Hand-over note after the basin visit

The customer is developing a floating tidal power station and needs a tank-test model of it at 1:20 before committing to the full-size one. The station has a slender round hull, 74 m long and 3.8 m across, with a leg on each side that swings down and carries a two-bladed 20 m rotor. It weighs 680 t. Their outer lines, hinge places and leg angles bind us: 8 degrees below level when raised, then 50 degrees further down. What goes inside is ours.

We build one, to order, for one campaign.

What they need:
- 85 kg, floating level within a degree with the water at the hull's axis, legs down.
- Rotors held at a set speed: 8 N m continuous, 16 N m peak, up to 150 rpm. Thrust is 140 N each at 0.67 m/s, so the bow mooring takes 280 N.
- Readings of each rotor's torque and of the load holding each leg.
- Blades set by hand, feathered or working. The working angle is about 80 degrees from feathered, with 6 degrees of trim either way.
- Their cameras follow 19 mm reflective balls, at least 300 mm above the water.
- Legs that stay put at both ends without power.
- IP68, and no single leak may sink it.

The basin is fresh water, 2 m deep, with a launch bay 3.3 m wide. The model is lifted in two slings. The gantry has two 250 kg hoists, the drives, the logger and 48 V, 300 W.

This is a premium one-off. A lost basin week hurts more than a dear part, but nobody will pay for tooling.

We have the usual model-maker's shop: woodwork, laminating, welding, machining, printing and painting. Subcontractors cast, mould, cut sheet, heat-treat, plate and make electronics.

**Design reasoning**

**What loads the model**

At 1:20 the hull is 3,700 mm long and 190 mm across, and the rotors are 1,000 mm. The worst load on a leg comes in the slings, not in a run. I estimate a leg with its rotor at 19.5 kg, centred 0.74 m from the hinge: 191 N x 0.74 m = 142 N m in air. In a run, 140 N of thrust acts 880 mm out along the leg, which makes 123 N m fore and aft.

**A hull cut where the legs hold it**

An aluminium pipe with a 6 mm wall would weigh 31 kg over its 3.3 m, against 16 kg in PVC. Those 15 kg are more than twice the ballast I need, so the model would be overweight. PVC it is, but I don't want to clamp hinges on a thin plastic wall. I cut the pipe into four lengths and set a 12 mm aluminium ring into each of two joints, on an acetal coupler. The rings carry the hinges, 325 mm apart. A third coupler makes a plain seam.

Each coupler has a web, so there are four bays. The sealed pipe displaces 94 litres, half of it in use. The largest bay holds 25.5 litres, so flooding it leaves 21 litres in hand.

Sawn pipe is a poor seal face. Turned PVC rings of 164 mm bore are cemented inside, and the plugs' noses seal there with 3 mm O-rings squeezed to 2.4. The frames slide in on two pointed stringers and are bedded in polyurethane, so their screws seal too. That makes them permanent; only the end bays open easily, so the ballast hangs there. The end cones flood and are sintered in nylon, since one of each needs no tool.

**Holding a leg and weighing it**

A solid aluminium leg would be 14 litres, or 38 kg. A laminated skin needs moulds for a single model. I weld a frame of 6061 box and enclose it in two routed halves of closed-cell PVC foam. The spar is 40 x 25 x 3. At the root tie's weld it carries about 114 N m over a section modulus of 2,612 mm3: 44 MPa, against roughly 110 MPa for welded 6061. A tie and a brace lead the fore-and-aft moment to the rear hinge as 123 / 0.325 = 380 N. The front hinge has 0.3 mm of end play and takes the thrust. The rear fork has 3 mm and floats, so the two never fight.

A pin straight through leg and ring would lock most simply, but 40 mm from the hinge it sees 3.6 kN and leaves nothing to measure. A powered hinge would need a sealed drive that can hold 142 N m in air. Instead, a stay runs from a tower on the front ring to a knee, and a pair of short toggle links joins the knee to a horn on the leg. One ball lock pin ties the links to the horn. The stay passes 166 mm above the hinge, so it pulls 142 / 0.166 = 855 N, and a 2 kN load cell sits in it. Its line passes 42 mm from the horn's pivot and the lock is at 31 mm, so the lock pin takes 1.2 kN. Lowered, in air, it takes about 1.8 kN; the pin is rated at 28 kN. Cheeks and links are laser-cut 7075. A cross pin stops the links exactly where a lock hole lines up, and between the two holes the links cover the horn's hole, so a pin that goes home always holds.

The legs move only afloat and together, on the two hoists. Both lines are hauled taut before a pin is drawn. This is a rule the crew must keep: one leg hoisted alone in air puts 180 N x 0.906 m = 163 N m of roll on the hull. A lock pin comes out at the press of a button, so two M6 screws back it up, one through each cheek into the link beside it. They sit 22 mm from the horn's pivot. With the pin gone and the leg lowered in air they would share 1.8 x 31 / 22 = 2.5 kN, which is 63 MPa in shear. Only a hexagon key moves them: seven turns back free the links, and the screws stay in the cheeks. They are backed out once both lines are taut, and driven home again before the lines are slackened. Whenever the model hangs in the slings, at launch or lift-out, each sling takes one of the two hoists, so that none is free to haul a leg. The hoists go over to the legs only when the model floats.

**Torque behind two seals**

A shaft drive from the hull would have to cross a moving hinge, so each nacelle gets its own gearmotor: 48 V, 150 W, 20:1. It is rated at 8 N m and 16 peak, just what is asked. At 150 rpm, 8 N m is 126 W. The jaw coupling takes 12.5 N m and 25 peak. At 16 N m the 12 mm shaft end sees 53 MPa in torsion at its keyway, and the hub's key under 150 MPa on its flank.

A rotating torque sensor needs its own bearings and length. I hang the motor on a hollow 20 N m reaction sensor instead. It can't tell the drag of the seals and bearings from the rotor's torque, and the motor's lead bridges it slightly. The first needs a spin test, the second a calibration with a known torque on the hub.

The shaft is 420 stainless, hardened and ground under two lip seals with grease between. Both seals face the water, so the nacelle is tested by a vacuum of 0.2 bar, equal to 2 m of water, and never by pressure. A cup on the rear lid stands 0.5 mm clear round the motor and leads its heat to the flooded tail; I estimate 0.7 W/K, still to be tested.

**Blades that turn by hand**

Printed nylon is some forty times softer than aluminium, so the blades are milled in 6061. Each bolts to a stainless root fitting with a 20 mm stem in the hub. Thrust bends the stem with 70 N x 317 mm = 22 N m, or at most 46 MPa in its 17 mm groove. A cone-point screw, reached through the hub's cap, drops into a seat at feathered or at 82 degrees. Two turns back free the pitch, while the stem's groove still keeps the blade. Curved slots at the root give 10 degrees of trim either way, set on the bench.

**Cables, building and service**

The 8 mm motor lead runs under the leg and the 6 mm signal cable along its front edge, kept apart as far as the hull. They lie in the flow, outside the binding lines. That stays open: the customer must agree, or the shells need a duct. With the load cells' 3 mm leads they cross the deck under tape and rise to the gantry.

The hull is built from the front ring outward, and each bay is tested at 0.1 bar through a keel port, which also drains it. Leg frames are drilled and reamed after welding, in one jig, so weld pull doesn't reach the hinges or the rotor's axis. Each drive is built on its bearing housing and slides into the sleeve as a unit; it comes out the same way, once the rotor and the plug on its motor's lead are off, the signal cable is unplugged, and both cables are free of their clips, ties and tape.

**Against the visit's list**

- Scale lines: met for the 3,700 x 190 mm hull, the 1,000 mm rotors and the leg angles, 8 and 58 degrees below level. Hinge places and the other outer lines are still to be checked against the customer's drawings.
- Launch bay: met; 2.97 m of 3.3 m over the blade tips, legs raised.
- Depth: met; the lowest tip reaches 1.23 m under the axis, in 2 m of water. The rotors clear each other by 111 mm.
- 85 kg: to be tested on the scales. Twelve plates of about 0.54 kg trim it, with room on the rails for more.
- Level within a degree: to be tested afloat.
- Rotor torque and speed: met on ratings when braking, with no margin in the gearmotor; when driving, the seals' drag comes on top and exceeds them. At 70% efficiency, driving leaves up to 54 W of heat, which at 0.7 W/K is 77 K above the water. Unless the motor's maker allows both, the motor must grow, and perhaps the cup; then 8 N m continuous is to be tested in the closed nacelle.
- Supply, 300 W: met for braking, when the rotors feed power back. Missed for driving both at 8 N m and 150 rpm: 2 x 126 W at the shafts is about 360 W from the supply at 70% efficiency, and both rotors' 16 N m peaks take twice that, 720 W. So a 48 V, 1,000 W supply comes with the model and takes the place of the gantry's. It needs a mains socket there, which I have yet to ask for, and has a braking resistor for the 500 W that the rotors can feed back at their peaks.
- Gantry's drives and logger: not shown to suit these motors and sensors; I need their data from the customer.
- Two slings: the lifting eye is rated at 140 kg and the aft shackle at 250 kg; the hull that joins them is to be tested by a proof lift.
- Mooring, 280 N: the eye is rated at 75 kg, but the line pulls across it; to be tested by a proof pull.
- Torque and leg load: both measured; accuracy to be tested.
- Blade angle: met for working, 72 to 92 degrees against 74 to 86. Trim shifts the feathered setting as much: the customer must accept that, or the root fitting needs its seats cut to the trim.
- Balls: met; the lowest is 349 mm above the water, against 300.
- Legs held without power: met, by the lock pins at both ends, with two screws behind each.
- IP68: to be tested, bay by bay and nacelle by nacelle, at a depth and time still to be agreed.
- One leak: met on volume only. A flooded end bay would tip the hull steeply, so its floating position is to be worked out before release, with foam blocks in the end bays if it fails, and then tested.
- Cost: not costed; no piece needs a mould.

design.py (build123d, millimetres) builds the pieces and their assembly, and ends with product, the parts list, where each made piece names the folder of its shop programs. Its other words: bodies: what moves as one, the first standing still; joins: how the copies of a body hold; joints: a tree, each at 0 in the pose drawn; stops: copies that meet at the end of a range; loops: pins that close a linkage; cables: drawn only; order: each copy with the way it comes from, and how far; show: about six seconds of the product at work; stands: false if it is held, hung or bolted down; mounted: what a wall, door or bench holds; yearly: how many are made in a year; spec: the ratings, loads, sizes and flows of such a product; drives: what moves each axis. Part 1 of 4:

FILE: design.py
"""Tank-test model of a floating tidal turbine: a tube hull, two legs that swing down, and a two-bladed rotor on each."""

import functools
import math
from collections import Counter, namedtuple

from build123d import *


PORT, STARBOARD = SIDES = (1, -1)
STERN, BOW = ENDS = (-1, 1)
AXIS_Z = 207.7  # it hangs in slings, and its lowest blade tip is at z = 0

# Hull: x runs from its middle to the bow, and angles are counted from its top.
HULL_L, HULL_D = 3700, 190
HULL_WALL = 6
HULL_R = HULL_D / 2
HULL_BORE = HULL_D - 2 * HULL_WALL
CONE_L, TIP_D = 200, 70
TUBE_END = HULL_L / 2 - CONE_L
AFT_X, LINK_X, SEAM_X = JOINT_X = (-595, -270, 700)  # aft hinge ring, front hinge ring, plain seam
FRAME_X = (-1308, -972, 75, 364, 1059, 1364)
LIFT_X = 455
VENT_X, VENT_ANGLE, VENT_PLUG_L, VENT_MOUTH = -510, 63, 8, 11  # a taper plug above the water, run in once with thread sealant, two turns past hand-tight
KEEL_PORT_X = (-1585, -365, -175, 1585)  # each of the four bays is tested at 0.1 bar, and blown dry by that air, through a port in its keel
PORT_THREAD, PORT_SPOT_D, PORT_SPOT, PORT_AF, PORT_HEAD = 10, 18, 0.5, 14, 3.5  # M10 x 1; the port's steel bush stands on a spot face
PORT_SEAL, PORT_SCREW_L = (6.7, 11, 1), 12  # a bonded seal for M6, under the screw that shuts each port of the hull and the nacelles
DECK_ANGLE = 28
KEEL_ANGLE = 180 - DECK_ANGLE
SCREW_ANGLES = (DECK_ANGLE, -DECK_ANGLE, KEEL_ANGLE, -KEEL_ANGLE)
MOORING_X = (FRAME_X[0], FRAME_X[-1])

# Couplers and bulkheads seal with a stepped nose in a turned seat ring, so that no O-ring meets the pipe's mouth or holes
PLUG_D = HULL_BORE - 0.3  # raw pipe strays further: all tubes are cut from one pipe, and HULL_WALL is set to its measured wall before the plugs are turned
CORD, GROOVE_W, GROOVE_H = 3, 4, 2.4  # O-ring cord, and the room that it is squeezed into
HULL_SEAT_D, NOSE_L, NOSE_SEAL = 164, 18, 10
NOSE_D, HULL_SEAL_D = HULL_SEAT_D - 0.15, HULL_SEAT_D - 2 * CORD
LEAD_IN, LEAD_IN_L = 1, 2.5
COUPLER_SHOULDER, COUPLER_BORE, COUPLER_WEB, COUPLER_ROW = 60, 130, 8, 50
BULKHEAD_SHOULDER, BULKHEAD_WEB, BULKHEAD_ROW = 26, 28, 14
COUPLER_L, BULKHEAD_L = 2 * (COUPLER_SHOULDER + NOSE_L), BULKHEAD_SHOULDER + NOSE_L
HULL_SCREW_L, HULL_THREAD = 20, 16
DECK_THREAD, CONE_THREAD = 21, 19
# A tube's frames are pinned to two stringers that stand in its plug, and slide in freely with it
FRAME_D = HULL_BORE - 1.6  # polyurethane is injected into this gap through every hole over a frame, and the screws go in wet
FRAME_L, FRAME_BORE = 40, 120
STRINGER_D, STRINGER_R, STRINGER_IN, STRINGER_ANGLES = 8, 73, 30, (90, 270)  # a bulkhead that is put back takes both before its shoulder enters the pipe
STRINGER_TIP_D, STRINGER_POINT, STRINGER_MOUTH = 2, 3, 13  # pointed ends and coned sockets find each other from 5.5 off
STRINGER_WAY, STRINGER_FLOAT = STRINGER_D + 0.2, 0.3
FRAME_PIN_D, FRAME_PIN_L, FRAME_PIN_R = 3, 20, 65
LIMBER_D, LIMBER_R, LIMBER_ANGLE = 10, 80, 168
EYE_BOSS_D, EYE_BOSS_FLOOR, EYE_BOSS_H, EYE_THREAD = 20, 86, 10, 18
RAIL_R, RAIL_ANGLE, RAIL_IN = 70, 125, 16
BALLAST_R, BALLAST_TOP, BALLAST_T = 81, 20, 10  # the plates pass the seat rings
BALLAST = ((FRAME_X[0], STERN, 8), (FRAME_X[-1], BOW, 4))  # frame, the end that it is reached from, plates; it floats level, half awash
RAIL_L = 120

# End cones: z runs from the cone's base to its tip.
CONE_WALL, CONE_RIM, CONE_DECK, CONE_POST = 3, 24, 142, 22
PEG_D, PEG_L, PEG_R, MAST_BOSS_D = 8, 8, 75, 16
CONE_DRAIN_D, CONE_DRAIN_Z = 20, 15  # each cone floods to the waterline in ten seconds, and drains, by a hole at its keel
CONE_VENT_D, CONE_VENT_Z = 8, 11  # its air leaves at the crown, on the line of the port deck screws
TIP_WAY_D, TIP_WAY_R = 6, 24  # two holes in its deck flood and vent the tip
TIP_CAP, TIP_PLUG_D, TIP_PLUG_BORE = 5, 56, 36
TIP_SCREW_Z, TIP_SCREW_R, TIP_SCREW_D, TIP_SCREW_L = 163, 43, 3.5, 25
DECK_CAP_Z, DECK_CAP_D, DECK_CAP_H, DECK_CAP_FLOOR = 123, 46, 20, 45
LUG_R, LUG_T, LUG_HOLE, LUG_HOLE_Z = 18, 6, 6, 9

# Tracking markers
ROD_D, SOCKET_D, MARKER_D, MARKER_SOCKET = 6, 6.2, 19, 10
MAST_L, CROSS_Z = 545, 472
MAST_SOCKETS = {STERN: (63, 52), BOW: (94, 40)}  # along the cone, and height of the floor
CROSS_L, CROSS_W, CROSS_SIDE, CROSS_HUB = 56, 14, 22, 7
SHORT_ARM_L, ARM_L, LONG_ARM_L = 66, 120, 240
MARKER_ROD_L, MARKER_ROD_THREAD = 330, 12

# Mooring bars, eyes and shackles
BAR_W, BAR_T, BAR_END = 26, 15, 15
BAR_EYES = (24, -60)  # from the frame toward the hull's end
LIFTING_EYE, MOORING_EYE = (8, 25), (6, 13)  # thread, length
EYE_OUTER, EYE_INNER, EYE_COLLAR, EYE_BASE = 36, 20, 20, 6  # DIN 580
SHACKLE_D, SHACKLE_GAP, SHACKLE_EYE, SHACKLE_L, LONG_SHACKLE_L = 6, 13, 13, 24, 62

# Hinge rings and tower: y runs outboard and z up from the hull's axis.
HINGE_Y, HINGE_Z = 118, 32
RING_T, RING_R, RING_FLAT, EAR_R = 12, 102, 100, 17
RING_BORE = PLUG_D + 0.15
RING_FILLET = 10
TONGUE_W, TONGUE_TOP = 84, 132
SLING_LUG_Z, SLING_LUG_R = 112, 14
TOWER_T, TOWER_FOOT_W, TOWER_TOP_W, TOWER_TOP = 4, 104, 68, 220
TOWER_W = RING_T + 2 * TOWER_T
TOWER_BOLT_Y, TOWER_BOLT_Z = 28, 116
HINGE_D, HINGE_PLAY = 12, 0.04
HINGE_SHIM = (12, 18, 1)  # it fills the room under each circlip, and is chosen to suit the raw plate and section and the cheeks' glue
SHIM_T = HINGE_SHIM[-1]
PIN_HEAD_D, PIN_HEAD, PIN_END = 18, 3, 4
BUSH_OD, BUSH_L, BUSH_FLANGE_D, BUSH_FLANGE = 14, 6, 20, 1

# Leg linkage, raised. The stay and the toggle links fold at the knee.
DROOP, LEG_TRAVEL = 8, 50
HINGE = Vector(HINGE_Y, HINGE_Z)
TOWER_PIN, HORN_PIN, KNEE = Vector(18, 203), Vector(184, 153), Vector(305, 190)
CHEEK_T, CHEEK_FOOT_H, CHEEK_FOOT_L, CHEEK_NECK = 5, 30, 125, 44
HORN_OUTLINE = ((201, 150), (186, 176), (186, 229), (132, 229), (137, 168), (124, 78))
CHEEK_BOLTS, CHEEK_DOWELS, CHEEK_DOWEL_D = (58, 78, 98), (42, 115), 6
STAY_W, STAY_START, STAY_END = 16, 72, 11
TOGGLE_W, TOGGLE_T, TOGGLE_PLAY = 22, 5, 0.3
PIVOT_D, KNEE_D, KNEE_BOLT, STOP_D = 8, 10, 6, 12
LOCK_R, LOCK_ANGLE, STOP_R, STOP_ANGLE = 31, 125, 47, 148  # from the horn's pin
SECTOR_R, SECTOR_BOSS_R, SECTOR_NOSE_R = 40, 16, 53  # the toggle links' inner ends
LOCK_D, LOCK_HOLE, SECTOR_HOLE, LOCK_TIP, LOCK_TRAVEL = 8, 8.1, 8.4, 8, 54
LOCK_MOUTH = 9.3  # the cheeks' lock holes are countersunk on both faces, so that the pin's balls always come out behind the horn
LANYARD_D, LANYARD_HOLE, LANYARD_EYE = 1.5, 3, Vector(150, 218)
BACKUP_R, BACKUP_ANGLE, BACKUP_SCREW_L, BACKUP_TURN = 22, 165, 12, 2520  # from the horn's pin; seven turns back, a screw is clear of its link but still in its cheek
CELL_D, CELL_START, CELL_L, CELL_STUD = 22, 30, 38, 16
ROD_END_B, ROD_END_C, ROD_END_HEAD, ROD_END_BALL, ROD_END_H = 12, 9, 24, 15.88, 42  # ISO 12240-4, M8

# Leg: x as in the hull, y along the span from the hinge, z square to both.
LEG_ROWS = ((52, -662, -192, 32), (145, -662, -192, 42), (435, -507, -192, 34), (789, -326, -80, 24))  # span, aft edge, front edge, half thickness
LEG_FULLNESS = 0.98  # the chord's share of the whole ellipse, which leaves a blunt edge
LEG_ROOT, LEG_TIP = LEG_ROWS[0][0], LEG_ROWS[-1][0]
CLIP_SPANS = (110, 400, 700)
MOTOR_CLIPS = ((660, 0), (400, 55), (110, 55))  # under the leg: span, and degrees round the ellipse toward the front edge
FIN_W, FIN_TOP, FIN_TOP_Y, FIN_NOSE, FIN_WALL = 44, 138, (204, 218), 262, 4
PLINTH_W, PLINTH_TOP, PLINTH_NOSE = 64, 44, 240
FIN_TOE, PLINTH_TOE = 41, 37  # blunt ends
# Its welded frame
SPAR_W, SPAR_H, SPAR_WALL, SPAR_START, SPAR_END = 40, 25, 3, 32, 793
SPAR_PLUG_L = 95
BRACE_W, BRACE_WALL, BRACE_ANGLE = 20, 2, 32
FORK_W, FORK_GAP, FORK_L, TIE_Y = 30, 17, 170, 150
WEEP_D, BRACE_WEEP, SPAR_WEEPS = 4, 30, (135, 780)  # each tube vents by these while it is welded, floods afloat and drains when it is lifted out
GLUE_LINE, BEDDING, BEAD_ROOM, BOLT_ROOM, POCKET_R, GUTTER = 0.1, 0.3, 5, 12, 9, 6
HORN_W = SPAR_W + 2 * CHEEK_T

# Tip flange and saddle
SADDLE_X, FLANGE_L, FLANGE_TOP, FLANGE_BOTTOM, FLANGE_CORNER = -240, 180, 40, -58, 10
FLANGE_Y, TIP_FLANGE_T, SADDLE_T = 790, 8, 12
WINDOW_PLAY = 0.1  # filed to fit before welding
HOIST_EYE, HOIST_EYE_R = (102, 14), 12  # for the shackle of this leg's own tackle; one leg is never hoisted without the other
FLANGE_BOLTS = [(x, z) for z in (31, -49) for x in (-72, 0, 72)]
FLANGE_DOWELS = [(-68, 0), (68, 0)]  # shut in between the saddle and the leg's shells
DOWEL_D, DOWEL_L, DOWEL_IN, DOWEL_PRESS = 5, 16, 9, 0.02
DOWEL_WAY, DOWEL_SLOT = DOWEL_D + 0.03, 7  # the saddle takes one dowel in a hole and the other in a slot, so their pitch is free by 1 each way
NECK_L, NECK_TOP, NECK_BOTTOM, NECK_CORNER, NECK_BLEND = 168, 20, -54, 16, 3
SADDLE_SCREWS, SADDLE_COUNTERBORE = (-54, -26, 26, 54), 5.3
SADDLE_Y = FLANGE_Y + TIP_FLANGE_T

# Nacelle: z runs along the rotor's axis and equals the hull's x; angles are counted from its top.
NACELLE_Y, NACELLE_DROP, NACELLE_D = 880, 33, 136
NACELLE_R = NACELLE_D / 2
SLEEVE_AFT, SLEEVE_FRONT, TAIL_END, NOSE_FRONT = -330, -40, -402, -11
TAIL_R, TAIL_FILLET, TAIL_BLEND = 46, 22, 25
FACE_D, FACE_T, FACE_Z, FACE_SCREW_R, FACE_BORE = 96, 3, -15, 38, 20
NOSE_VENT_D, NOSE_VENT_R = 4, 59
GLAND_R, GLAND_D, GLAND_H, GLAND_AF = 31, 12, 19, 14
CABLE_D, LEAD_D = 6, 3
# Its drive
SLEEVE_BORE, SEAT_D, SEAT_L = 110, 111, 19
SPIGOT_D, SPIGOT_L, SPIGOT_SEAL = SEAT_D - 0.1, 16, 8
LID_D, LID_T, LID_SCREW_R, LID_SEAL_D = 131, 6, 61, SEAT_D - 2 * CORD
CUP_D, CUP_GAP, CUP_FRONT = 70, 0.5, -184  # the rear lid's cooling cup, and the air between it and the motor
TEST_PORT_R = 45  # the nacelle is tested by a vacuum of 0.2 bar, which loads both lip seals from their spring side as 2 m of water would; never by pressure
MOTOR_CABLE_D, MOTOR_GLAND_D, MOTOR_GLAND_H, MOTOR_GLAND_AF = 8, 16, 21, 18
TAIL_SCREW_R, TAIL_POST_D, TAIL_WAY_Z, TAIL_WAY_ANGLE = 26, 20, -383, 120  # the motor's cable leaves the tail inboard and below
TAIL_VENT_D, TAIL_VENT_ANGLE = 5, 60  # to each side of that way; with the leg down one of the two is at the crown
SHELL_WALL = 2.5
BOSS_D, BARREL_D, BARREL_END = 88, 46, -93
SKIRT_D, SKIRT_LAP, SKIRT_PLAY, CLAMP_WAY_D, CLAMP_WAY_Z = 54, 8, 0.04, 10, -102
SHAFT_D, SHAFT_SHOULDER_D, SHAFT_END_D, SHAFT_AFT = 15, 19, 12, -115
BEARING_SEAT_D, TRACK_D = SHAFT_D + 0.01, SHAFT_D - 0.04  # m5 seats; the front bearing passes over the seals' track untouched
SEAL_OD, SEAL_W, SEAL_GAP, SEAL_FLOOR, WEB_D, WEB_AFT = 26, 7, 3, -32.5, 18, -36
FRONT_BEARING, REAR_BEARING = (32, 9, 20.4), (35, 11, 21.4)  # 6002 and 6202: outside, width, inner ring
FRONT_BEARING_Z, REAR_BEARING_Z = -47, -78  # the faces that lie on the shaft's shoulders
KEY_W, KEY_L, KEY_DEPTH, KEY_RISE = 4, 16, 2.5, 1.8  # DIN 6885
KEY_Z = (-104, 37)
TIE_ROD_R, TIE_ROD_AF, TIE_ROD_STUD = 47, 10, 11
SENSOR_PLATE_Z, SENSOR_PLATE_D, SENSOR_PLATE_T = -122, 108, 8
SENSOR_D, SENSOR_L, SENSOR_BORE, SENSOR_SCREW_R, SENSOR_PILOT = 80, 24, 36, 34, 1.5
MOTOR_PLATE_D, MOTOR_PLATE_T = 85, 8
SENSOR_Z = SENSOR_PLATE_Z - SENSOR_PLATE_T + SENSOR_PILOT
MOTOR_PLATE_Z = SENSOR_Z - SENSOR_L + SENSOR_PILOT
MOTOR_Z = MOTOR_PLATE_Z - MOTOR_PLATE_T
MOTOR_D, GEARHEAD_L, MOTOR_L, ENCODER_D, ENCODER_L = 56, 55, 72, 44, 16
MOTOR_BOSS_D, MOTOR_BOSS, MOTOR_SCREW_R, MOTOR_SHAFT_L = 32, 4, 22, 32
BOOT_L, BOOT_D, BOOT_END_D = 8, 12, 10  # the motor has no socket: its flying lead is moulded into a boot on its tail
MOTOR_TAIL = -GEARHEAD_L - MOTOR_L - ENCODER_L - BOOT_L
COUPLING_D, COUPLING_Z, COUPLING_L, COUPLING_HUB = 30, -95, 50, 18.5
BOARD_D, BOARD_BORE, BOARD_T, STANDOFF_R, STANDOFF_L = 106, 60, 1.6, 48, 40
STANDOFF_ANGLES = (22, 112, 202, 292)
BOARD_Z = SENSOR_PLATE_Z - SENSOR_PLATE_T - STANDOFF_L
WAY_R, WAY_D, WAY_BORE = 47.5, 10, 7.5  # the cables' way past the sensor plate and the board, and its bush
BOARD_PLUGS = {"J1": 48, "J2": 157, "J3": 226}  # signal cable, torque bridge, leak probe
PLUG_R, PLUG_H = 41, 7
PROBE_L, PROBE_W, PROBE_H, PROBE_ANGLE = 10, 14, 8, 65  # outboard of the keel, which is lowest when the leg is down

# Rotor: z as in the nacelle, y along the blades.
ROTOR_D, HUB_Z = 1000, 90
ROTOR_TURN = {PORT: -1.5, STARBOARD: -1}
HUB_ROWS = ((-44, 44, 38), (-38, 80, 46), (-22, 128, 56), (0, 148, 61), (24, 132, 57), (43, 95, 49), (53, 62, 42), (58, 36, 36))  # from the blades' axis, half span, half thickness
HUB_HALF, HUB_WALL = 78, 3
HUB_FRONT = HUB_Z + HUB_ROWS[-1][0]
CAP_D, CAP_T, CAP_HOLE_R = 68, 4, 22
DRAIN_D, DRAIN_Y, DRAIN_Z = 6, 60, -4
CORE_D, CORE_REAR, CORE_BOSS_D, CORE_BOSS_Z = 66, 49, 42, 26
CORE_FRONT = HUB_FRONT - HUB_WALL
CORE_FLOOR, CORE_BORE, HUB_WASHER, HUB_SHIM = 62, 20, (5.3, 15, 2), (12, 18, 1)
STEM_D, STEM_START, STEM_GROOVE_D, STEM_GROOVE_W, STEM_SHOULDER_D = 20, 11, 17, 6.4, 24
PITCH_SEAT_D, PITCH_TIP_D = 4.2, 1.5  # the 90 degree seats in a stem, and the flat of the cone point that goes into them
ROOT_D, ROOT_T, ROOT_SCREW_X, ROOT_PIN_D, ROOT_WASHER = 44, 7, 17, 5, (5.3, 9, 1)
PITCH_TRIM = 10  # a blade turns so far each way on its centring dowel, and its two screws clamp it there through curved slots
BLADE_ROOT = HUB_HALF + 1
BLADE_ROWS = (  # radius, leading edge, trailing edge, thickness, camber, twist
    (BLADE_ROOT, 42, -43, 22, 0, 10), (130, 50, -81, 19.5, 2.2, 7), (230, 49, -74, 15, 3, 2.5),
    (350, 41, -50, 10.5, 2.5, -1), (450, 32, -35, 7.3, 1.8, -2.4), (ROTOR_D / 2, 28, -28, 6, 1.5, -3))
TRAILING_EDGE = 1.2
WORKING_PITCH = 82

# Cables on the deck, and the tape and ties that hold them
DECK_Y = {MOTOR_CABLE_D: 4.1, CABLE_D: 11.2, LEAD_D: 15.8}  # each side's three, by their size
EYE_PASS, CONNECTOR_PASS = 11, 10  # they spread so far round the lifting eye and the connectors
RISE_X = {MOTOR_CABLE_D: 1201, CABLE_D: 1209, LEAD_D: 1194}  # where they hang from the gantry
TIE_X, TIE_AXIS, TIE_W, TIE_T = (160, 595, 850, 1165), 100.2, 2.5, 1
TAPE_T, TAPE_W, TAPE_X = 0.5, 46, (-8, 793)
WIDE_TAPE_W, WIDE_TAPE_X = 84, 1273
CONNECTOR_D, CONNECTOR_L, CONNECTOR_Y = 16, 64, 9
UMBILICAL_TOP = 690
CLIP_L, CLIP_W, CLIP_BASE = 16, 10, 1.5

# Metric screws: pitch, tapping drill, clearance hole
PITCH = {3: 0.5, 4: 0.7, 5: 0.8, 6: 1, 8: 1.25, 10: 1, 12: 1.5, 16: 1.5}
TAP_DRILL = {3: 2.5, 4: 3.3, 5: 4.2, 6: 5, 8: 6.8, 10: 9, 12: 10.5, 16: 14.5}
CLEAR = {3: 3.4, 4: 4.5, 5: 5.5, 6: 6.6, 8: 9}
DRILL_POINT = 0.3  # 118 degrees, times the drill
SUNK_HEAD = 2.24  # ISO 10642, times the thread
CAP_HEAD, BUTTON_HEAD, HEX_KEY = {4: 7, 5: 8.5, 6: 10, 8: 13}, {4: 7.6, 5: 9.5}, {3: 2, 4: 3, 5: 4, 6: 5, 8: 6}
NUT_AF, NUT_H, LOCK_NUT_H, THIN_NUT_H, WASHER_T = {6: 10, 8: 13}, {6: 5.2, 8: 6.8}, {6: 7, 8: 9.2}, 4, 1.6
Clip = namedtuple("Clip", "groove width lug thickness")
HINGE_CLIP, SHAFT_CLIP, HOUSING_CLIP = Clip(11.5, 1.6, 3.3, 1), Clip(14.3, 1.9, 3.6, 1), Clip(37, -3, -5.4, 1.5)  # DIN 471 12 and 15, DIN 472 35
UP, DOWN = (Align.CENTER, Align.CENTER, Align.MIN), (Align.CENTER, Align.CENTER, Align.MAX)
OVER = Rot(180, 0, 0)


# ---------------------------------------------------------------- the linkage, worked out from its pins

def heading(vector):
    return math.degrees(math.atan2(vector.Y, vector.X))


def polar(length, angle):
    return Vector(length, 0).rotate(Axis.Z, angle)


def meeting(a, way_a, b, way_b):
    """Where two lines cross."""
    return a + way_a * ((b - a).cross(way_b).Z / way_a.cross(way_b).Z)


STAY_L, TOGGLE_L = (KNEE - TOWER_PIN).length, (KNEE - HORN_PIN).length
STAY_ANGLE, TOGGLE_ANGLE = heading(KNEE - TOWER_PIN), heading(KNEE - HORN_PIN)


def toggle_heading(lowered):
    """The way the toggle links point on the horn when the leg is lowered so far."""
    to_tower = TOWER_PIN - HINGE - (HORN_PIN - HINGE).rotate(Axis.Z, -lowered)
    opening = math.acos((TOGGLE_L**2 + to_tower.length**2 - STAY_L**2) / (2 * TOGGLE_L * to_tower.length))
    return heading(to_tower) - math.degrees(opening) + lowered


# The lock and the stop act between the horn and the toggle links, so the stay and its load cell are only pulled, never bent.
TOGGLE_ENDS = (toggle_heading(LEG_TRAVEL), TOGGLE_ANGLE)  # down, raised
LOCK, STOP = HORN_PIN + polar(LOCK_R, LOCK_ANGLE), HORN_PIN + polar(STOP_R, STOP_ANGLE)
BACKUP = HORN_PIN + polar(BACKUP_R, BACKUP_ANGLE)


# ---------------------------------------------------------------- features that many pieces share

Drilling = namedtuple("Drilling", "at d depth tap thread sink ream", defaults=(0, 0, 0, 0))


def tapped(at, size, thread):
    """A blind hole, tapped so deep; it runs down the z of its place."""
    return Drilling(at, TAP_DRILL[size], thread + 2 * PITCH[size], size, thread)


def tapped_through(at, size, wall):
    return tapped(at, size, wall + 2.5 * PITCH[size])


def clearance(at, size, wall, sunk=False):
    return Drilling(at, CLEAR[size], wall + 1, sink=SUNK_HEAD * size if sunk else 0)


def reamed(at, size, depth):
    return Drilling(at, round(size - 0.2, 1) if size < 13 else size - 0.5, depth + 1, ream=size)


def hole_shape(hole):
    r = hole.d / 2
    wall = [(hole.ream / 2, -hole.depth), (hole.ream / 2, 0)] if hole.ream else [(r, -hole.thread), (hole.tap / 2, -hole.thread), (hole.tap / 2, 0)] if hole.tap else [(r, 0)]
    if hole.sink:
        mouth, _ = wall.pop()
        wall += [(mouth, mouth - hole.sink / 2), (hole.sink / 2, 0)]
    with BuildPart(mode=Mode.PRIVATE) as shape:
        revolve(half_section((0, -hole.depth - DRILL_POINT * hole.d), (r, -hole.depth), *wall, (0, 0)))
    return hole.at * shape.part


def drill(holes):
    """Cuts the holes from the part that is being built."""
    add([hole_shape(hole) for hole in holes], mode=Mode.SUBTRACT)


def radial(radius, angle, z=0):
    """A place on a round piece that looks outward."""
    return Rot(0, 0, angle) * Pos(radius, 0, z) * Rot(0, 90, 0)


def axial(radius, angles, z=0, turned=Location()):
    """Places on a bolt circle."""
    return [Rot(0, 0, angle) * Pos(radius, 0, z) * turned for angle in angles]


def flipped(way):
    return OVER if way < 0 else Location()


FOUR, FOUR_ASKEW, SIX, SIX_ASKEW = range(0, 360, 90), range(45, 360, 90), range(0, 360, 60), range(30, 360, 60)


def half_section(*corners):
    """The outline (radius, z) of a round piece."""
    with BuildSketch(Plane.XZ) as section:
        with BuildLine():
            Polyline(*corners, close=True)
        make_face()
    return section.sketch


def groove(floor_d, z, width, depth=5):
    """The section of a groove that begins at z."""
    return half_section((floor_d / 2, z), (floor_d / 2 + depth, z), (floor_d / 2 + depth, z + width), (floor_d / 2, z + width))


def seal_groove(bore, z):
    return groove(bore - 2 * GROOVE_H, z - GROOVE_W / 2, GROOVE_W)


def clip_groove(clip, z):
    """The groove for a circlip that lies behind z."""
    return groove(clip.groove, z - clip.thickness - 0.1, clip.thickness + 0.1, clip.width)


def hexagon(across, z):
    with BuildSketch(Plane.XY.offset(z)) as flats:
        RegularPolygon(across / 2, 6, major_radius=False)
    return flats.sketch


# ---------------------------------------------------------------- hull

TUBES = {"Stern tube": (-TUBE_END, AFT_X - RING_T / 2), "Centre tube": (AFT_X + RING_T / 2, LINK_X - RING_T / 2),
         "Fore tube": (LINK_X + RING_T / 2, SEAM_X), "Bow tube": (SEAM_X, TUBE_END)}
SCREW_ROWS = sorted([*FRAME_X, *(x + way * COUPLER_ROW for x in JOINT_X for way in (-1, 1)), *(way * (TUBE_END - BULKHEAD_ROW) for way in (-1, 1))])
HULL_SCREWS = sorted([(x, angle) for x in SCREW_ROWS for angle in SCREW_ANGLES] + [(LIFT_X, KEEL_ANGLE), (LIFT_X, -KEEL_ANGLE)])
STRINGERS = {  # where a pair stands in its plug, the way it runs, and the frames that it carries from there
    "Stern stringer": (BULKHEAD_L - STRINGER_IN - TUBE_END, BOW, FRAME_X[:2]),
    "Fore stringer": (SEAM_X - COUPLER_L / 2 + STRINGER_IN, STERN, (LIFT_X, *FRAME_X[3:1:-1])),
    "Bow stringer": (TUBE_END - BULKHEAD_L + STRINGER_IN, STERN, FRAME_X[:3:-1])}


def keel_ports(name, sunk=0):
    start, end = TUBES[name]
    return [radial(HULL_R - sunk, 180, x - start) for x in KEEL_PORT_X if start < x < end]


def tube_holes(name):
    start, end = TUBES[name]
    holes = [clearance(radial(HULL_R, angle, x - start), 6, HULL_WALL, sunk=True) for x, angle in HULL_SCREWS if start < x < end]
    holes += [clearance(radial(HULL_R, 180, x - start), 8, HULL_WALL) for x in MOORING_X if start < x < end]
    if start < LIFT_X < end:
        holes += [Drilling(radial(HULL_R, 0, LIFT_X - start), EYE_BOSS_D + 0.5, HULL_WALL + 1), clearance(radial(HULL_R, -DECK_ANGLE, LIFT_X - start), 6, HULL_WALL)]
    if start < VENT_X < end:
        holes += [tapped_through(radial(HULL_R, VENT_ANGLE, VENT_X - start), PORT_THREAD, HULL_WALL)._replace(sink=VENT_MOUTH)]
    return holes + [tapped_through(at, PORT_THREAD, HULL_WALL) for at in keel_ports(name, PORT_SPOT)]


def hull_tube(name):
    start, end = TUBES[name]
    with BuildPart() as tube:
        with BuildSketch():
            Circle(HULL_R)
            Circle(HULL_BORE / 2, mode=Mode.SUBTRACT)
        extrude(amount=end - start)
        with Locations(*keel_ports(name, PORT_SPOT)):
            Cylinder(PORT_SPOT_D / 2, HULL_WALL, align=UP, mode=Mode.SUBTRACT)
        drill(tube_holes(name))
    return tube.part


def make_stern_tube():
    return hull_tube("Stern tube")


def make_centre_tube():
    return hull_tube("Centre tube")


def make_fore_tube():
    return hull_tube("Fore tube")


def make_bow_tube():
    return hull_tube("Bow tube")


PORT_STUB = HULL_WALL - PORT_SPOT  # it ends flush with the pipe's bore, so the bay drains to the last


def port_bush_holes():
    return [tapped_through(Pos(0, 0, -PORT_STUB) * OVER, 6, PORT_STUB + PORT_HEAD)]


def make_port_bush():
    """It is screwed into the pipe once, wet with epoxy. Its face is the seal's seat, and a spanner holds its hexagon while the port's screw is turned."""
    r, root, relief = PORT_THREAD / 2, PORT_THREAD / 2 - 0.7, 1.5 * PITCH[PORT_THREAD]
    with BuildPart() as bush:
        extrude(hexagon(PORT_AF, 0), amount=PORT_HEAD)
        revolve(half_section((0, 0), (root, 0), (root, -relief), (r, -relief), (r, r - root - PORT_STUB), (root, -PORT_STUB), (0, -PORT_STUB)))
        drill(port_bush_holes())
    return bush.part


def rim(d, low, high):
    """The outside of a piece that is pushed into a bore, with a lead-in at each end."""
    r = d / 2
    return (r - LEAD_IN, low), (r, low + LEAD_IN_L), (r, high - LEAD_IN_L), (r - LEAD_IN, high)


def nose(shoulder, way):
    """The outside of a plug from its shoulder to the end of its nose."""
    r, end = NOSE_D / 2, shoulder + way * NOSE_L
    return (r, shoulder), (r, end - way * LEAD_IN_L), (r - LEAD_IN, end), (COUPLER_BORE / 2, end)


def screw_row(d, z, angles=SCREW_ANGLES):
    return [tapped(radial(d / 2, angle, z), 6, HULL_THREAD) for angle in angles]


def stringer_sockets(z, way):
    """A stringer's tip stands just clear of the drill's cone."""
    depth = STRINGER_IN + STRINGER_FLOAT - DRILL_POINT * (STRINGER_WAY - STRINGER_TIP_D)
    return [Drilling(at, STRINGER_WAY, depth, sink=STRINGER_MOUTH) for at in axial(STRINGER_R, STRINGER_ANGLES, z, flipped(way))]


def frame_holes():
    """The screws, the stringers and their pins, and a limber hole that lets bilge water reach the port."""
    pins = [reamed(radial(FRAME_D / 2, angle), FRAME_PIN_D - DOWEL_PRESS, FRAME_D / 2 - FRAME_PIN_R) for angle in STRINGER_ANGLES]
    limber = [Drilling(at, LIMBER_D, FRAME_L + 1) for at in axial(LIMBER_R, [LIMBER_ANGLE], FRAME_L / 2)]
    ways = [Drilling(at, STRINGER_WAY, FRAME_L + 1) for at in axial(STRINGER_R, STRINGER_ANGLES, FRAME_L / 2)]
    return screw_row(FRAME_D, 0) + pins + ways + limber


def frame_section():
    return half_section((FRAME_BORE / 2, -FRAME_L / 2), *rim(FRAME_D, -FRAME_L / 2, FRAME_L / 2), (FRAME_BORE / 2, FRAME_L / 2))


def ring_frame_holes():
    rails = [tapped(at, 8, RAIL_IN + 2) for at in axial(RAIL_R, (RAIL_ANGLE, -RAIL_ANGLE), FRAME_L / 2)]
    return frame_holes() + rails + [tapped(radial(FRAME_D / 2, 180), 8, DECK_THREAD)]


def make_ring_frame():
    with BuildPart() as frame:
        revolve(frame_section())
        drill(ring_frame_holes())
    return frame.part


EYE_SEAT = radial(EYE_BOSS_FLOOR, 0)


def lifting_frame_holes():
    return frame_holes() + [tapped(EYE_SEAT, 8, EYE_THREAD)]


def make_lifting_frame():
    """The lifting eye is drawn down on its boss in this metal frame, with threadlocker."""
    with BuildPart() as frame:
        revolve(frame_section())
        with Locations(EYE_SEAT):
            Cylinder(EYE_BOSS_D / 2, EYE_BOSS_H, align=UP, mode=Mode.SUBTRACT)
        drill(lifting_frame_holes())
    return frame.part


def make_eye_boss():
    """It stands through the pipe's wall, bedded in polyurethane, and gives the eye's collar a flat seat."""
    with BuildPart() as boss:
        Cylinder(EYE_BOSS_D / 2 - 0.05, EYE_BOSS_H, align=UP)
        chamfer(boss.edges().filter_by(GeomType.CIRCLE), 0.3)
        Hole(CLEAR[8] / 2)
    return boss.part


def stringer_holes(name):
    foot, _, frames = STRINGERS[name]
    return [Drilling(radial(STRINGER_D / 2, 0, abs(x - foot)), FRAME_PIN_D + 0.1, STRINGER_D + 1) for x in frames]


def stringer_length(name):
    foot, _, frames = STRINGERS[name]
    return abs(frames[-1] - foot) + FRAME_L / 2


def stringer(name):
    r, tip, length = STRINGER_D / 2, STRINGER_TIP_D / 2, stringer_length(name)
    with BuildPart() as bar:
        revolve(half_section((0, 0), (tip, 0), (r, STRINGER_POINT), (r, length - STRINGER_POINT), (tip, length), (0, length)))
        drill(stringer_holes(name))
    return bar.part


def make_stern_stringer():
    return stringer("Stern stringer")


def make_fore_stringer():
    return stringer("Fore stringer")


def make_bow_stringer():
    return stringer("Bow stringer")


def make_seat_ring():
    """It is solvent-cemented into the pipe. Its plug, whose acetal takes no cement, pushes it in to its depth and centres it."""
    r = HULL_SEAT_D / 2
    with BuildPart() as ring:
        revolve(half_section(*rim(PLUG_D, 0, NOSE_L), (r + LEAD_IN, NOSE_L), (r, NOSE_L - LEAD_IN_L), (r, LEAD_IN_L), (r + LEAD_IN, 0)))
    return ring.part


def coupler_holes():
    sockets = [hole for way in ENDS for hole in stringer_sockets(way * COUPLER_L / 2, way)]
    return screw_row(PLUG_D, -COUPLER_ROW) + screw_row(PLUG_D, COUPLER_ROW) + screw_row(PLUG_D, 0, (KEEL_ANGLE, -KEEL_ANGLE)) + sockets


def make_coupler():
    """Its web keeps a leak to one bay."""
    shoulder, web, bore = COUPLER_SHOULDER, COUPLER_WEB / 2, COUPLER_BORE / 2
    with BuildPart() as coupler:
        revolve(half_section((0, -web), (bore, -web), *nose(-shoulder, -1)[::-1], *rim(PLUG_D, -shoulder, shoulder), *nose(shoulder, 1), (bore, web), (0, web)))
        for way in ENDS:
            revolve(seal_groove(HULL_SEAT_D, way * (shoulder + NOSE_SEAL)), mode=Mode.SUBTRACT)
        drill(coupler_holes())
    return coupler.part


def end_bulkhead_holes():
    pegs = [Drilling(at, PEG_D + 0.3, PEG_L + 1) for at in axial(PEG_R, (0, 180))]
    return screw_row(PLUG_D, -BULKHEAD_ROW) + pegs + stringer_sockets(-BULKHEAD_L, -1) + [tapped(Location(), 8, CONE_THREAD)]


def make_end_bulkhead():
    with BuildPart() as bulkhead:
        revolve(half_section((0, -BULKHEAD_WEB), (COUPLER_BORE / 2, -BULKHEAD_WEB), *nose(-BULKHEAD_SHOULDER, -1)[::-1], *rim(PLUG_D, -BULKHEAD_SHOULDER, 0), (0, 0)))
        revolve(seal_groove(HULL_SEAT_D, -BULKHEAD_SHOULDER - NOSE_SEAL), mode=Mode.SUBTRACT)
        drill(end_bulkhead_holes())
    return bulkhead.part


def make_ballast_plate():
    with BuildPart() as plate:
        with BuildSketch() as outline:
            Circle(BALLAST_R)
            with Locations((-BALLAST_TOP, 0)):
                Rectangle(HULL_D, HULL_D, align=(Align.MIN, Align.CENTER), mode=Mode.SUBTRACT)
            fillet(outline.vertices(), 5)
            with Locations(*axial(RAIL_R, (RAIL_ANGLE, -RAIL_ANGLE))):
                Circle(CLEAR[8] / 2, mode=Mode.SUBTRACT)
        extrude(amount=BALLAST_T)
    return plate.part


def cone_radius(z):
    return HULL_R - (HULL_R - TIP_D / 2) * z / CONE_L


TIP_SCREWS = [radial(TIP_SCREW_R, angle, TIP_SCREW_Z) for angle in (DECK_ANGLE, -DECK_ANGLE)]


def end_cone(end):
    """Each socket in its deck (diameter, along the cone, height of the floor) stands in a boss."""
    sockets = ((SOCKET_D, *MAST_SOCKETS[end]), (DECK_CAP_D, DECK_CAP_Z, DECK_CAP_FLOOR))
    top, foot, deck = CONE_L - TIP_CAP, 2 * CONE_WALL, CONE_DECK - 2 * CONE_WALL
    with BuildPart() as cone:
        for size, z, floor in sockets:
            with Locations(radial(floor - CONE_WALL, 0, z)):
                Cylinder(max(size / 2 + CONE_WALL, MAST_BOSS_D / 2), HULL_R, align=UP)
        revolve(half_section((0, 0), (HULL_R - 1, 0), (cone_radius(top) - 1, top), (0, top)), mode=Mode.INTERSECT)
        revolve(half_section((HULL_R - CONE_RIM - 4, 0), (HULL_R, 0), (cone_radius(top), top), (TIP_PLUG_D / 2, top), (TIP_PLUG_D / 2, CONE_DECK),
                             (CLEAR[8] / 2, CONE_DECK), (CLEAR[8] / 2, 0), (CONE_POST / 2, 0), (CONE_POST / 2, deck), (cone_radius(deck) - CONE_WALL, deck), (cone_radius(foot) - CONE_WALL, foot),
                             (HULL_R - CONE_RIM - 4, foot)))
        with Locations(*axial(PEG_R, (0, 180))):  # pegs that clock it on the bulkhead
            Cylinder(PEG_D / 2, PEG_L, align=DOWN)
        chamfer(cone.edges().group_by(Axis.Z)[0], 1)
        for size, z, floor in sockets:
            with Locations(radial(floor, 0, z)):
                Cylinder(size / 2, HULL_R, align=UP, mode=Mode.SUBTRACT)
        for size, angle, z in ((CONE_DRAIN_D, 180, CONE_DRAIN_Z), (CONE_VENT_D, -end * DECK_ANGLE, CONE_VENT_Z)):
            with Locations(radial(HULL_R, angle, z)):
                Cylinder(size / 2, 5 * CONE_WALL, align=DOWN, mode=Mode.SUBTRACT)
        with Locations(*axial(TIP_WAY_R, (0, 180), CONE_DECK)):
            Cylinder(TIP_WAY_D / 2, CONE_DECK - deck, align=DOWN, mode=Mode.SUBTRACT)
        with Locations(*TIP_SCREWS):
            Cylinder(4, 10, align=UP, mode=Mode.SUBTRACT)
            Cylinder(2, TIP_SCREW_L, align=DOWN, mode=Mode.SUBTRACT)
    return cone.part


def make_stern_cone():
    return end_cone(STERN)


def make_bow_cone():
    return end_cone(BOW)


def make_tip_plug():
    seat, r, low = CONE_L - TIP_CAP, TIP_PLUG_D / 2 - 0.2, CONE_DECK + 4
    with BuildPart() as plug:
        revolve(half_section((TIP_PLUG_BORE / 2, low), (r - 1, low), (r, low + 1), (r, seat), (cone_radius(seat), seat), (TIP_D / 2, CONE_L), (0, CONE_L),
                             (0, seat), (TIP_PLUG_BORE / 2, seat)))
        fillet(plug.edges().group_by(Axis.Z)[-1], 2)
        with Locations(*TIP_SCREWS):
            Cylinder(0.4 * TIP_SCREW_D, TIP_SCREW_L + 2, align=DOWN, mode=Mode.SUBTRACT)
    return plug.part


def deck_cap_holes():
    return [Drilling(radial(LUG_T / 2, 90, DECK_CAP_H + LUG_HOLE_Z), LUG_HOLE, LUG_T + 1)]


def make_deck_cap():
    r = DECK_CAP_D / 2 - GLUE_LINE
    with BuildPart() as cap:
        with Locations((0, 0, DECK_CAP_H)):  # the towing lug is a turned dome with its sides milled away
            Sphere(LUG_R, rotation=(0, 0, 90))
            Box(DECK_CAP_D, LUG_T, DECK_CAP_D, align=UP, mode=Mode.INTERSECT)
        revolve(half_section((0, 0), (r - 1, 0), (r, 1), (r, DECK_CAP_H - 1), (r - 1, DECK_CAP_H), (0, DECK_CAP_H)))
        drill(deck_cap_holes())
    return cap.part


def mooring_bar_holes():
    return [clearance(Pos(0, 0, -BAR_T) * OVER, 8, BAR_T, sunk=True), *(tapped_through(Pos(x, 0, -BAR_T) * OVER, 6, BAR_T) for x in BAR_EYES)]


BAR_L, BAR_MIDDLE = BAR_EYES[0] - BAR_EYES[1] + 2 * BAR_END, sum(BAR_EYES) / 2


def make_mooring_bar():
    with BuildPart() as bar:
        with BuildSketch(Plane.XY.offset(-BAR_T)):
            with Locations((BAR_MIDDLE, 0)):
                RectangleRounded(BAR_L, BAR_W, 8)
        extrude(amount=BAR_T + 2)
        with Locations((0, 0, HULL_R)):  # the cradle keeps it from turning on its one screw
            Cylinder(HULL_R, 2 * BAR_L, rotation=(0, -90, 0), mode=Mode.SUBTRACT)
        drill(mooring_bar_holes())
    return bar.part


def rod(length):
    with BuildPart() as stick:
        Cylinder(ROD_D / 2, length, align=UP)
    return stick.part


def make_mast():
    return rod(MAST_L)


def make_short_arm():
    return rod(SHORT_ARM_L)


def make_arm():
    return rod(ARM_L)


def make_long_arm():
    return rod(LONG_ARM_L)


def make_marker_rod():
    return rod(MARKER_ROD_L)


CROSS_SOCKETS = [radial(CROSS_HUB, angle) for angle in (0, 180, 90)]  # toward the bow, the stern and port


def make_mast_cross():
    with BuildPart() as cross:
        with BuildSketch(Plane.XY.offset(-CROSS_W / 2)) as outline:
            Rectangle(CROSS_L, CROSS_W)
            Rectangle(CROSS_W, CROSS_SIDE, align=(Align.CENTER, Align.MIN))
            fillet(outline.vertices(), 2)
            Circle(SOCKET_D / 2, mode=Mode.SUBTRACT)
        extrude(amount=CROSS_W)
        with Locations(*CROSS_SOCKETS):
            Cylinder(SOCKET_D / 2, CROSS_L, align=UP, mode=Mode.SUBTRACT)
    return cross.part


# ---------------------------------------------------------------- hinge rings and linkage: plates, drawn with x outboard and y up

EARS = [(side * HINGE_Y, HINGE_Z) for side in SIDES]
RING_SCREWS = [radial(RING_FLAT, 90 + angle, RING_T / 2) for angle in (KEEL_ANGLE, -KEEL_ANGLE)]
RING_ROD = radial(RING_R, 90 + DECK_ANGLE, RING_T / 2)
TOWER_BOLTS = [(side * TOWER_BOLT_Y, TOWER_BOLT_Z) for side in SIDES]
TOWER_PINS = [(side * TOWER_PIN.X, TOWER_PIN.Y) for side in SIDES]


def ring_outline():
    """A ring with an ear on each side, and a flat under each screw's head."""
    ear, spread = heading(HINGE), math.degrees(math.acos((RING_R - EAR_R) / HINGE.length))
    with BuildSketch() as outline:
        with Locations(HINGE):
            Circle(EAR_R)
        Polygon((0, 0), polar(RING_R, ear - spread), HINGE + polar(EAR_R, ear - spread), HINGE + polar(EAR_R, ear + spread), polar(RING_R, ear + spread), align=None)
        mirror(about=Plane.YZ)
        Circle(RING_R)
        with Locations(*axial(RING_FLAT, (90 + KEEL_ANGLE, 90 - KEEL_ANGLE))):
            Rectangle(10, 60, align=(Align.MIN, Align.CENTER), mode=Mode.SUBTRACT)
    return outline.sketch


def hinge_ring_holes():
    return [reamed(Pos(*at, RING_T), BUSH_OD, RING_T) for at in EARS]


def ring_rim_holes():
    return [clearance(at, 6, RING_FLAT - RING_BORE / 2) for at in RING_SCREWS]


def tongue_holes():
    return [clearance(Pos(*at, RING_T), 6, RING_T) for at in TOWER_BOLTS]


def make_front_ring():
    with BuildPart() as ring:
        with BuildSketch() as outline:
            add(ring_outline())
            Rectangle(TONGUE_W, TONGUE_TOP, align=(Align.CENTER, Align.MIN))
            fillet([v for v in outline.vertices() if abs(abs(v.X) - TONGUE_W / 2) < 0.01 and v.Y > 0], RING_FILLET)
            Circle(RING_BORE / 2, mode=Mode.SUBTRACT)
        extrude(amount=RING_T)
        drill(hinge_ring_holes() + ring_rim_holes() + tongue_holes())
    return ring.part


def sling_lug_holes():
    return [Drilling(Pos(0, SLING_LUG_Z, RING_T), SHACKLE_D + 0.5, RING_T + 1)]


def ring_rod_holes():
    return [tapped_through(RING_ROD, 6, RING_R - RING_BORE / 2)]


def make_aft_ring():
    with BuildPart() as ring:
        with BuildSketch() as outline:
            add(ring_outline())
            Rectangle(2 * SLING_LUG_R, SLING_LUG_Z, align=(Align.CENTER, Align.MIN))
            with Locations((0, SLING_LUG_Z)):
                Circle(SLING_LUG_R)
            fillet([v for v in outline.vertices() if abs(abs(v.X) - SLING_LUG_R) < 0.01 and 0 < v.Y < RING_R], RING_FILLET)
            Circle(RING_BORE / 2, mode=Mode.SUBTRACT)
        extrude(amount=RING_T)
        drill(hinge_ring_holes() + ring_rim_holes() + sling_lug_holes() + ring_rod_holes())
    return ring.part


def tower_plate_holes():
    return [reamed(Pos(*at, TOWER_T), PIVOT_D, TOWER_T) for at in TOWER_PINS]


def make_tower_plate():
    foot, arch = TOWER_FOOT_W / 2, HULL_R + 1.5
    with BuildPart() as plate:
        with BuildSketch() as outline:
            low = math.sqrt(arch**2 - foot**2)
            Polygon((-foot, low), (foot, low), (TOWER_TOP_W / 2, TOWER_TOP), (-TOWER_TOP_W / 2, TOWER_TOP), align=None)
            Circle(arch, mode=Mode.SUBTRACT)
            fillet(outline.vertices().group_by(Axis.Y)[-1], 15)
            fillet(outline.vertices().group_by(Axis.Y)[0], 3)
            with Locations(*TOWER_BOLTS):
                Circle(CLEAR[6] / 2, mode=Mode.SUBTRACT)
        extrude(amount=TOWER_T)
        drill(tower_plate_holes())
    return plate.part


def on_leg(span, height):
    """A point of the leg's own section, seen from the hull's axis."""
    return HINGE + Vector(span, height).rotate(Axis.Z, -DROOP)


def horn_cheek_holes():
    """The two cheeks of a horn are drilled and reamed as a pair, and doweled to the spar."""
    fits = [(HINGE, HINGE_D), (HORN_PIN, PIVOT_D), *((on_leg(span, 0), CHEEK_DOWEL_D + 0.02) for span in CHEEK_DOWELS)]
    plain = ((STOP, 5.1), (LANYARD_EYE, LANYARD_HOLE))
    lock_hole = [Drilling(Pos(LOCK) * face, LOCK_HOLE, CHEEK_T + 1, sink=LOCK_MOUTH) for face in (Pos(0, 0, CHEEK_T), OVER)]
    return [reamed(Pos(at.X, at.Y, CHEEK_T), size, CHEEK_T) for at, size in fits] + lock_hole + [tapped_through(Pos(BACKUP.X, BACKUP.Y, CHEEK_T), 6, CHEEK_T)] + [Drilling(Pos(at.X, at.Y, CHEEK_T), size, CHEEK_T + 1) for at, size in plain]


def make_horn_cheek():
    foot = CHEEK_FOOT_H / 2
    with BuildPart() as cheek:
        with BuildSketch() as outline:
            with BuildLine():
                Polyline(on_leg(-foot, -foot), on_leg(CHEEK_FOOT_L, -foot), on_leg(CHEEK_FOOT_L, foot), on_leg(CHEEK_NECK, foot), *HORN_OUTLINE, on_leg(-foot, foot), close=True)
            make_face()
            corners = outline.vertices()
            fillet(corners.sort_by_distance(on_leg(-foot, -foot))[0], foot)
            fillet([v for v in corners if v.Y > HINGE_Z + foot], 12)
            fillet([v for v in corners if v.Y < HINGE_Z + foot and v.X > HINGE_Y], 6)
            with Locations(*[on_leg(span, 0) for span in CHEEK_BOLTS]):
                Circle(CLEAR[6] / 2, mode=Mode.SUBTRACT)
        extrude(amount=CHEEK_T)
        drill(horn_cheek_holes())
    return cheek.part


STOP_ENDS = [STOP_ANGLE - angle for angle in TOGGLE_ENDS]  # where a toggle link sees the stop pin


def toggle_link_holes():
    locks = [Drilling(at, SECTOR_HOLE, TOGGLE_T + 1) for at in axial(LOCK_R, [LOCK_ANGLE - angle for angle in TOGGLE_ENDS], TOGGLE_T)]
    backups = [clearance(at, 6, TOGGLE_T) for at in axial(BACKUP_R, [BACKUP_ANGLE - angle for angle in TOGGLE_ENDS], TOGGLE_T)]
    return [reamed(Pos(0, 0, TOGGLE_T), PIVOT_D + 0.03, TOGGLE_T), Drilling(Pos(TOGGLE_L, 0, TOGGLE_T), KNEE_BOLT + 0.1, TOGGLE_T + 1), *locks, *backups]

def stop_notch():
    """The stop pin's way along the sector's rim. It meets an end just as a lock hole lies in line with the horn's."""
    down, raised = STOP_ENDS
    apex = meeting(polar(STOP_D / 2, down - 90), polar(1, down), polar(STOP_D / 2, raised + 90), polar(1, raised))
    with BuildSketch() as notch:
        Polygon(apex, apex + polar(TOGGLE_L, down), apex + polar(TOGGLE_L, raised), align=None)
        Circle(SECTOR_NOSE_R + STOP_D, mode=Mode.INTERSECT)
        Circle(SECTOR_R, mode=Mode.SUBTRACT)
        fillet(notch.vertices(), 3.5)
    return notch.sketch


def make_toggle_link():
    """Between its two lock holes the sector covers the horn's hole, so a pin that is home always holds."""
    (down, raised), knee, r = STOP_ENDS, Vector(TOGGLE_L, 0), TOGGLE_W / 2
    shoulder, tip, heel = polar(SECTOR_NOSE_R, down), polar(SECTOR_NOSE_R, raised), polar(SECTOR_BOSS_R, raised + 90)
    under = math.degrees(math.asin((SECTOR_BOSS_R - r) / TOGGLE_L)) - 90
    over = heading(shoulder - knee) - math.degrees(math.acos(r / (shoulder - knee).length))
    with BuildPart() as link:
        with BuildSketch() as outline:
            Polygon(polar(SECTOR_BOSS_R, under), knee + polar(r, under), knee + polar(r, over), shoulder, polar(SECTOR_NOSE_R, (down + raised) / 2), tip, tip + heel, heel, align=None)
            Circle(SECTOR_BOSS_R)
            with Locations(knee):
                Circle(r)
            add(stop_notch(), mode=Mode.SUBTRACT)
            fillet([v for v in outline.vertices() if STOP_R < Vector(v).length < TOGGLE_L / 2], 2)
        extrude(amount=TOGGLE_T)
        drill(toggle_link_holes())
    return link.part


def stay_holes():
    return [tapped(Pos(STAY_START, 0, 0) * Rot(0, -90, 0), 8, CELL_STUD), reamed(Pos(STAY_L, 0, STAY_W / 2), KNEE_D, STAY_W)]


def make_stay():
    with BuildPart() as stay:
        with BuildSketch(Plane.YZ.offset(STAY_START)):
            Rectangle(STAY_W, STAY_W)
        extrude(amount=STAY_L + STAY_END - STAY_START)
        drill(stay_holes())
    return stay.part


TOGGLE_Z = SPAR_W / 2 - TOGGLE_PLAY - TOGGLE_T  # the links' inner faces


def make_knee_bush():
    bore, journal, shoulder = KNEE_BOLT / 2 + 0.05, KNEE_D / 2 - 0.03, STAY_W / 2 + 0.2
    with BuildPart() as bush:
        revolve(half_section((bore, 0), (journal - 0.4, 0), (journal, 0.4), (journal, shoulder), (STAY_W / 2 - 0.5, shoulder), (STAY_W / 2 - 0.5, TOGGLE_Z), (bore, TOGGLE_Z)))
    return bush.part


def stop_pin_holes():
    return [tapped(at, 5, 9) for at in (Pos(0, 0, SPAR_W / 2), Pos(0, 0, -SPAR_W / 2) * OVER)]


def make_stop_pin():
    with BuildPart() as pin:
        Cylinder(STOP_D / 2, SPAR_W)
        chamfer(pin.edges().filter_by(GeomType.CIRCLE), 0.5)
        drill(stop_pin_holes())
    return pin.part


def hinge_pin(grip):
    r, end = (HINGE_D - HINGE_PLAY) / 2, -grip - PIN_END
    with BuildPart() as pin:
        revolve(half_section((0, end), (r - 0.7, end), (r, end + 0.7), (r, 0), (PIN_HEAD_D / 2, 0), (PIN_HEAD_D / 2, PIN_HEAD - 0.5), (PIN_HEAD_D / 2 - 0.5, PIN_HEAD), (0, PIN_HEAD)))
        revolve(clip_groove(HINGE_CLIP, -grip - SHIM_T), mode=Mode.SUBTRACT)
    return pin.part


def make_front_hinge_pin():
    return hinge_pin(HORN_W)


def make_aft_hinge_pin():
    return hinge_pin(FORK_W)


SPACER_L = (SPAR_W - RING_T) / 2 - BUSH_FLANGE - 0.15


def make_hinge_spacer():
    with BuildPart() as spacer:
        Cylinder(BUSH_FLANGE_D / 2 - 1, SPACER_L, align=UP)
        Hole(HINGE_D / 2 + 0.1)
    return spacer.part


# ---------------------------------------------------------------- leg

def across_spar(width, spans):
    return [Pos(width / 2, span, 0) * Rot(0, 90, 0) for span in spans]


def spar_holes():
    """These and the aft fork's bore are cut in one jig after welding, so that both hinges lie on one axis."""
    dowels = [reamed(at, CHEEK_DOWEL_D - DOWEL_PRESS, SPAR_W) for at in across_spar(SPAR_W, CHEEK_DOWELS)]
    weeps = [Drilling(at, WEEP_D, SPAR_WALL + 1) for at in across_spar(SPAR_W, SPAR_WEEPS)]  # they open into the shells' front gutter
    return dowels + [clearance(at, 6, SPAR_W) for at in across_spar(SPAR_W, CHEEK_BOLTS)] + weeps


def box_section(plane, width, height, wall):
    with BuildSketch(plane) as section:
        Rectangle(width, height)
        Rectangle(width - 2 * wall, height - 2 * wall, mode=Mode.SUBTRACT)
    return section.sketch


def make_spar():
    """It ends inside the tip flange's window, and is welded there, below the flange's outer face."""
    with BuildPart() as spar:
        extrude(box_section(Plane.XZ.offset(-SPAR_END), SPAR_W, SPAR_H, SPAR_WALL), amount=SPAR_END - SPAR_START)
        drill(spar_holes())
    return spar.part


SPAR_PLUG_W, SPAR_PLUG_H = (size - 2 * (SPAR_WALL + GLUE_LINE) for size in (SPAR_W, SPAR_H))


def spar_plug_holes():
    return [clearance(at, 6, SPAR_PLUG_W) for at in across_spar(SPAR_PLUG_W, CHEEK_BOLTS + CHEEK_DOWELS)]


def make_spar_plug():
    """It keeps the horn's bolts from crushing the spar."""
    with BuildPart() as plug:
        with BuildSketch() as outline:
            with Locations((0, SPAR_START)):
                Rectangle(SPAR_PLUG_W, SPAR_PLUG_L, align=(Align.CENTER, Align.MIN))
            chamfer(outline.vertices().group_by(Axis.Y)[-1], 2)
        extrude(amount=SPAR_PLUG_H / 2, both=True)
        drill(spar_plug_holes())
    return plug.part


def aft_fork_holes():
    return [reamed(Pos(FORK_W / 2, 0, 0) * Rot(0, 90, 0), HINGE_D, FORK_W)]


def fork_gap():
    """It is wider than the ring's ear, so that this hinge floats."""
    with BuildSketch() as gap:
        RectangleRounded(FORK_GAP, 2 * SPAR_START, 6)
    return gap.sketch


def make_aft_fork():
    with BuildPart() as fork:
        with BuildSketch(Plane.YZ):
            Circle(SPAR_H / 2)
            Rectangle(FORK_L, SPAR_H, align=(Align.MIN, Align.CENTER))
        extrude(amount=FORK_W / 2, both=True)
        extrude(fork_gap(), amount=SPAR_H, both=True, mode=Mode.SUBTRACT)
        drill(aft_fork_holes())
    return fork.part


TIE_L = LINK_X - AFT_X - (SPAR_W + FORK_W) / 2
BRACE_L = (LINK_X - SPAR_W / 2 - AFT_X) / math.sin(math.radians(BRACE_ANGLE))


def weep_hole(x):
    return Drilling(Pos(x, 0, BRACE_W / 2), WEEP_D, BRACE_W + 1)


def root_tie_holes():
    return [weep_hole(TIE_L / 2)]


def brace_holes():
    return [weep_hole(BRACE_WEEP), weep_hole(BRACE_L - BRACE_WEEP)]


def make_root_tie():
    with BuildPart() as tie:
        extrude(box_section(Plane.YZ, BRACE_W, BRACE_W, BRACE_WALL), amount=TIE_L)
        drill(root_tie_holes())
    return tie.part


def make_brace():
    with BuildPart() as brace:
        extrude(box_section(Plane.YZ.offset(-2 * BRACE_W), BRACE_W, BRACE_W, BRACE_WALL), amount=BRACE_L + 4 * BRACE_W)
        split(bisect_by=Plane(origin=(0, 0, 0), z_dir=polar(1, BRACE_ANGLE)))  # mitres against the fork and the spar
        split(bisect_by=Plane(origin=(BRACE_L, 0, 0), z_dir=polar(1, BRACE_ANGLE + 90)))
        drill(brace_holes())
    return brace.part


def flange_outline():
    with BuildSketch() as outline:
        with Locations((0, (FLANGE_TOP + FLANGE_BOTTOM) / 2)):
            RectangleRounded(FLANGE_L, FLANGE_TOP - FLANGE_BOTTOM, FLANGE_CORNER)
    return outline.sketch


def tip_flange_holes():
    """They are cut after welding, in the jig that bores the hinges, so that the dowels set the rotor's axis true to these."""
    dowels = [reamed(Pos(*at, TIP_FLANGE_T), DOWEL_D - DOWEL_PRESS, TIP_FLANGE_T) for at in FLANGE_DOWELS]
    return dowels + [clearance(Pos(*at, TIP_FLANGE_T), 6, TIP_FLANGE_T) for at in FLANGE_BOLTS]


def make_tip_flange():
    with BuildPart() as flange:
        with BuildSketch() as outline:
            add(flange_outline())
            with Locations(HOIST_EYE):
                Circle(HOIST_EYE_R)
                Rectangle(2 * HOIST_EYE_R, 2 * HOIST_EYE_R, align=(Align.MAX, Align.CENTER))
            fillet([v for v in outline.vertices() if abs(v.X - FLANGE_L / 2) < 0.01 and abs(v.Y - HOIST_EYE[1]) < HOIST_EYE_R + 0.01], 3)
        extrude(amount=TIP_FLANGE_T)
        with Locations(HOIST_EYE):
            Hole(CLEAR[6] / 2)
        with BuildSketch():  # the spar's window; the plate is turned over for starboard
            with Locations((SADDLE_X - LINK_X, 0)):
                Rectangle(SPAR_W + 2 * WINDOW_PLAY, SPAR_H + 2 * WINDOW_PLAY)
        extrude(amount=TIP_FLANGE_T, mode=Mode.SUBTRACT)
        drill(tip_flange_holes())
    return flange.part


CRADLE = Vector(0, -NACELLE_DROP, NACELLE_Y - SADDLE_Y)  # the nacelle's axis, seen from the saddle's face
SADDLE_H = 40
